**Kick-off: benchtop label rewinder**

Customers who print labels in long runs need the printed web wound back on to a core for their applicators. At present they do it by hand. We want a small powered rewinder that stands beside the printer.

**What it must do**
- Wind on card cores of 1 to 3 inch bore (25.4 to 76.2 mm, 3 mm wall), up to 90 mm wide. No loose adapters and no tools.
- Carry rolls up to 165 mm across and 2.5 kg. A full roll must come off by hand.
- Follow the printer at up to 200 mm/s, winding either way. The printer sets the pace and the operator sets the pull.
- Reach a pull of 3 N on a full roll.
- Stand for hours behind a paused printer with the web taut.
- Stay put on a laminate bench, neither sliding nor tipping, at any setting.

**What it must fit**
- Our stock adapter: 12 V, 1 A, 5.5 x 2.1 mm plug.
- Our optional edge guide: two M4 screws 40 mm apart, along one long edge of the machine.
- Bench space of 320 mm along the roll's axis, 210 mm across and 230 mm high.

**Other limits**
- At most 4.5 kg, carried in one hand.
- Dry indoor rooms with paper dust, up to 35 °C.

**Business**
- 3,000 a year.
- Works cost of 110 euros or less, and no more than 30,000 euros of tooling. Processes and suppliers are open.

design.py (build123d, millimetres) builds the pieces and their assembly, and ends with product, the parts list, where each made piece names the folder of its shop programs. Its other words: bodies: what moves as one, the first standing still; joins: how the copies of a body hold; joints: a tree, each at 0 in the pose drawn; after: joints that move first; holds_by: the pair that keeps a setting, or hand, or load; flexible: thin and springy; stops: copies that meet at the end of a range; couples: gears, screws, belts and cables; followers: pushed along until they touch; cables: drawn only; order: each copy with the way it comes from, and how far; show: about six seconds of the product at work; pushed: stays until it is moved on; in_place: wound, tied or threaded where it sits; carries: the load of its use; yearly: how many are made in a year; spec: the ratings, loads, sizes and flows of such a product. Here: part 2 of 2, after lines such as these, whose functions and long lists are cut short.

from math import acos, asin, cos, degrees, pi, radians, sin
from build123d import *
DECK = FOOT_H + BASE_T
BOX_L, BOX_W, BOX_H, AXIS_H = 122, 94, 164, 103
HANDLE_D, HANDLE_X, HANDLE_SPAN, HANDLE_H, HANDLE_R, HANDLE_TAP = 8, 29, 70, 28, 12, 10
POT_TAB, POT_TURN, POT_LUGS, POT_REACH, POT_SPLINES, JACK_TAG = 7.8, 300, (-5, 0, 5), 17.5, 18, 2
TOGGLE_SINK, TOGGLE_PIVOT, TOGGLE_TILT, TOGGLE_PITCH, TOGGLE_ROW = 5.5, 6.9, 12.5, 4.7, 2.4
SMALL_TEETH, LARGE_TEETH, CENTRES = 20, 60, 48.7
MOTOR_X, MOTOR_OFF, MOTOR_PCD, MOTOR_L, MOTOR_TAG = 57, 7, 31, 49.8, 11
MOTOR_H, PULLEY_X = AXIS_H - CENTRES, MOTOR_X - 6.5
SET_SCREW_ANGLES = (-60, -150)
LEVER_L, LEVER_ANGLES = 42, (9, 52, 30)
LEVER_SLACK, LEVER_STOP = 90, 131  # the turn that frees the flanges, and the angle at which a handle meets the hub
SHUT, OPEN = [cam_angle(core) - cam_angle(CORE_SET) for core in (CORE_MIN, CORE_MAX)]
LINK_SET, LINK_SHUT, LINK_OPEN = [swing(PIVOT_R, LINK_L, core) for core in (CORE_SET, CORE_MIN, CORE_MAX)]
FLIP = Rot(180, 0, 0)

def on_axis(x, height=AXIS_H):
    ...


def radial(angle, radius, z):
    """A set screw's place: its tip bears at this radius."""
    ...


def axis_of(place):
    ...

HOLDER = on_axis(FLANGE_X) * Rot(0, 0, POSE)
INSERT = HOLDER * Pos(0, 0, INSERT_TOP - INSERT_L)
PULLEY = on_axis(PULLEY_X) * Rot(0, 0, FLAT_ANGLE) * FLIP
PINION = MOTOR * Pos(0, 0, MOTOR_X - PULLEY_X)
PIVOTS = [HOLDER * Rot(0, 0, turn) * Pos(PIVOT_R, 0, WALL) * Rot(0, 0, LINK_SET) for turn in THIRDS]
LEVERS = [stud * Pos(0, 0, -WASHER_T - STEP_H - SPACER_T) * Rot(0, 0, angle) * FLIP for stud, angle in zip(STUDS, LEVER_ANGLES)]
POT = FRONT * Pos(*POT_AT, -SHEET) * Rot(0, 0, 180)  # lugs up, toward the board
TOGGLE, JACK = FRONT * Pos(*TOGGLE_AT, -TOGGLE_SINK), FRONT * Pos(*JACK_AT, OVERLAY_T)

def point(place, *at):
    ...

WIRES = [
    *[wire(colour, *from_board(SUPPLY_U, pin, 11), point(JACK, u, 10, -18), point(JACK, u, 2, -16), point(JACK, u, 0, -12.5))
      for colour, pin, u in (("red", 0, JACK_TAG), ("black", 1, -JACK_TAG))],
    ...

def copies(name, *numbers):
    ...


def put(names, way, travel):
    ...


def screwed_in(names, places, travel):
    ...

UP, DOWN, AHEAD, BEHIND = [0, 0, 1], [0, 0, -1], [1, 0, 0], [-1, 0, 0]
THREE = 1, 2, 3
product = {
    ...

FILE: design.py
    "joints": [
        {"name": "motor", "type": "hinge", "on": "frame", "moves": "motor", **axis_of(on_axis(MOTOR_X, MOTOR_H))},
        {"name": "spindle", "type": "hinge", "on": "frame", "moves": "spindle", **axis_of(HOLDER)},
        {"name": "expand", "type": "hinge", "on": "spindle", "moves": "front flange", **axis_of(HOLDER), "range": [SHUT, OPEN],
         "after": {f"lever {n}": LEVER_SLACK for n in THREE}, "holds_by": ["Spacer-1", "Rear flange-1"]},
        *[{"name": f"finger {n}", "type": "hinge", "on": "spindle", "moves": f"finger {n}", **axis_of(place),
           "range": [LINK_OPEN - LINK_SET - 0.3, LINK_SHUT - LINK_SET + 0.3]} for n, place in zip(THREE, PIVOTS)],  # with the play in the slot
        # One swing, up to the hub. Lifted off its teeth, a handle is set back and turns its nut further, or right off
        *[{"name": f"lever {n}", "type": "screw", "pitch": 0.8, "on": "front flange", "moves": f"lever {n}", **axis_of(place),
           "range": [0, angle + LEVER_STOP]} for n, place, angle in zip(THREE, LEVERS, LEVER_ANGLES)],
        {"name": "speed", "type": "hinge", "on": "frame", "moves": "knob", **axis_of(POT * FLIP), "range": [-POT_TURN / 2, POT_TURN / 2]},
        {"name": "direction", "type": "hinge", "on": "frame", "moves": "toggle", "at": point(TOGGLE, 0, 0, TOGGLE_PIVOT), "axis": UP,
         "range": [-TOGGLE_TILT, TOGGLE_TILT]},
    ],
    "stops": [{"joint": "expand", "at": end, "between": ["Spacer-1", "Rear flange-1"]} for end in (SHUT, OPEN)]
    + [{"joint": f"lever {n}", "at": angle + LEVER_STOP, "between": [f"Lock lever-{n}", "Rear flange-1"]} for n, angle in zip(THREE, LEVER_ANGLES)],
    "couples": [{"follows": "spindle", "drive": "motor", "between": ["Spindle pulley-1", "Motor pulley-1"], "belt": "Belt-1", "ratio": SMALL_TEETH / LARGE_TEETH}],
    "followers": [{"joint": f"finger {n}", "between": [f"Finger-{n}", "Front flange-1"], "pushed": True} for n in THREE],
    "cables": WIRES,
    "order": [
        {"put": ["Spindle wall-1"]}, put(["Case nut-5"], DOWN, 5),
        *[step for n, nuts, floor_nuts, way in ((1, (2, 4), (1, 3), -1), (2, (1, 3), (2, 4), 1)) for step in (
            {"group": f"side {n}", "steps": [{"put": [f"Side-{n}"]}, put(copies("Case nut", *nuts), AHEAD, 5), put(copies("Base nut", *floor_nuts), UP, 5)]},
            put([f"@side {n}"], [0, way, 0], 20))],
        put(["Base-1"], DOWN, 10), put(["Clip nut-1"], DOWN, 5), put(copies("Floor screw", 1, 2, 3, 4), DOWN, 15), put(copies("Foot", 1, 2, 3, 4), DOWN, 10),
        {"group": "headstock", "steps": [
            {"put": ["Spindle-1"]}, put(["Inner ring-1", "Outer ring-1"], BEHIND, 70), put(["Inner ring-2", "Outer ring-2"], AHEAD, 50),
            put(["Bearing housing-1"], BEHIND, 95), put(["Spindle pulley-1"], BEHIND, 25),
            *screwed_in(copies("Pulley set screw", 1, 2), [PULLEY * radial(a, 0, 0) for a in (0, 90)], 15)]},
        put(["@headstock"], BEHIND, 160), put(copies("Housing screw", *THREE), AHEAD, 15),
        {"group": "drive", "steps": [
            {"put": ["Motor bracket-1"]}, put(copies("Base nut", 5, 6), UP, 5), put(["Motor-1", "Motor shaft-1"], AHEAD, 25),
            put(copies("Motor washer", 1, 2, 3, 4), BEHIND, 10), put(copies("Motor screw", 1, 2, 3, 4), BEHIND, 10), put(["Motor pulley-1"], BEHIND, 20),
            *screwed_in(copies("Motor set screw", 1, 2), [PINION * radial(a, 0, 0) for a in (0, 90)], 8)]},
        put(["@drive"], BEHIND, 125), put(copies("Base screw", 1, 2), DOWN, 15),
        {"put": ["Belt-1"], "in_place": "wound"},  # endless: it is slipped over both pulleys while the motor is raised in its slots
        put(["Cable clip-1"], BEHIND, 30), put(["Clip screw-1"], UP, 15), put(["Motor plug-1"], BEHIND, 20),
        {"group": "controls", "steps": [
            {"put": ["Cover-1"]}, put(copies("Standoff", 1, 2, 3, 4), BEHIND, 10),
            put(["Handle-1"], UP, 10), put(copies("Handle screw", 1, 2), DOWN, 15),
            put(["Overlay-1", "Rating label-1"], BEHIND, 5), put(["Badge-1"], UP, 5),
            put(["Speed board-1"], AHEAD, 10), put(copies("Board screw", 1, 2, 3, 4), AHEAD, 10),
            put(["Potentiometer-1", "Potentiometer shaft-1"], AHEAD, 20), put(["Potentiometer nut-1"], BEHIND, 15), put(["Knob-1"], BEHIND, 15),
            {"group": "switch", "steps": [{"put": ["Toggle switch-1", "Toggle lever-1"]}, put(["Toggle nut-1"], BEHIND, 20)]},
            put(["@switch"], AHEAD, 20), put(["Toggle nut-2"], BEHIND, 20), put(["Power socket-1"], BEHIND, 15), put(["Socket nut-1"], AHEAD, 15)]},
        put(["@controls"], BEHIND, 130), put(copies("Case screw", 1, 2, 3, 4), BEHIND, 10), put(["Case screw-5"], UP, 10),
        {"group": "holder", "steps": [
            {"put": ["Front flange-1"]}, put(copies("Stud", *THREE), AHEAD, 25),
            *[step for n in THREE for step in (  # a finger goes in root first, as its knurl stands too high for the slot
                {"group": f"arm {n}", "steps": [{"put": [f"Link-{n}"]}, put([f"Pivot pin-{n}"], BEHIND, 10)]},
                put([f"@arm {n}"], BEHIND, 20), put([f"Finger-{n}"], AHEAD, 10), put([f"Finger screw-{n}"], BEHIND, 15))],
            {"group": "hub", "steps": [{"put": ["Hub insert-1"]}, put(["Rear flange-1"], AHEAD, 30)]},  # moulded round the insert, not slid on
            put(["@hub"], BEHIND, 25), *[put(copies(name, *THREE), BEHIND, 15) for name in ("Spacer", "Wave spring", "Lever washer", "Lock lever")]]},
        put(["@holder"], AHEAD, 40),
        *screwed_in(copies("Hub set screw", 1, 2), [INSERT * radial(a, 0, 0) for a in SET_SCREW_ANGLES], 10),
    ],
    "show": [
        {"move": {f"lever {n}": LEVER_SLACK for n in THREE}, "seconds": 0.5},
        {"move": {"expand": SHUT}, "seconds": 1},
        {"move": {"expand": OPEN}, "seconds": 1},
        {"move": {f"lever {n}": 0 for n in THREE}, "seconds": 0.5},
        {"move": {"direction": TOGGLE_TILT, "speed": 90}, "seconds": 0.5},
        {"move": {"motor": 3240}, "seconds": 3, "steady": True},
    ],
    "carries": [{"on": copies("Finger", *THREE), "newtons": 30}],
    "spec": {
        "volts": 12, "watts": 6,
        "work": [{"drive": "motor", "by": "motor", "out": "spindle", "travel": 120, "newtons": 100, "rated": 45}],  # the board keeps the motor under its 60 N mm
        "loads": [{"on": "Handle-1", "newtons": 65, "way": UP, "at": [HANDLE_X + HANDLE_SPAN / 2, 0, DECK + BOX_H + HANDLE_H]}],
    },
}
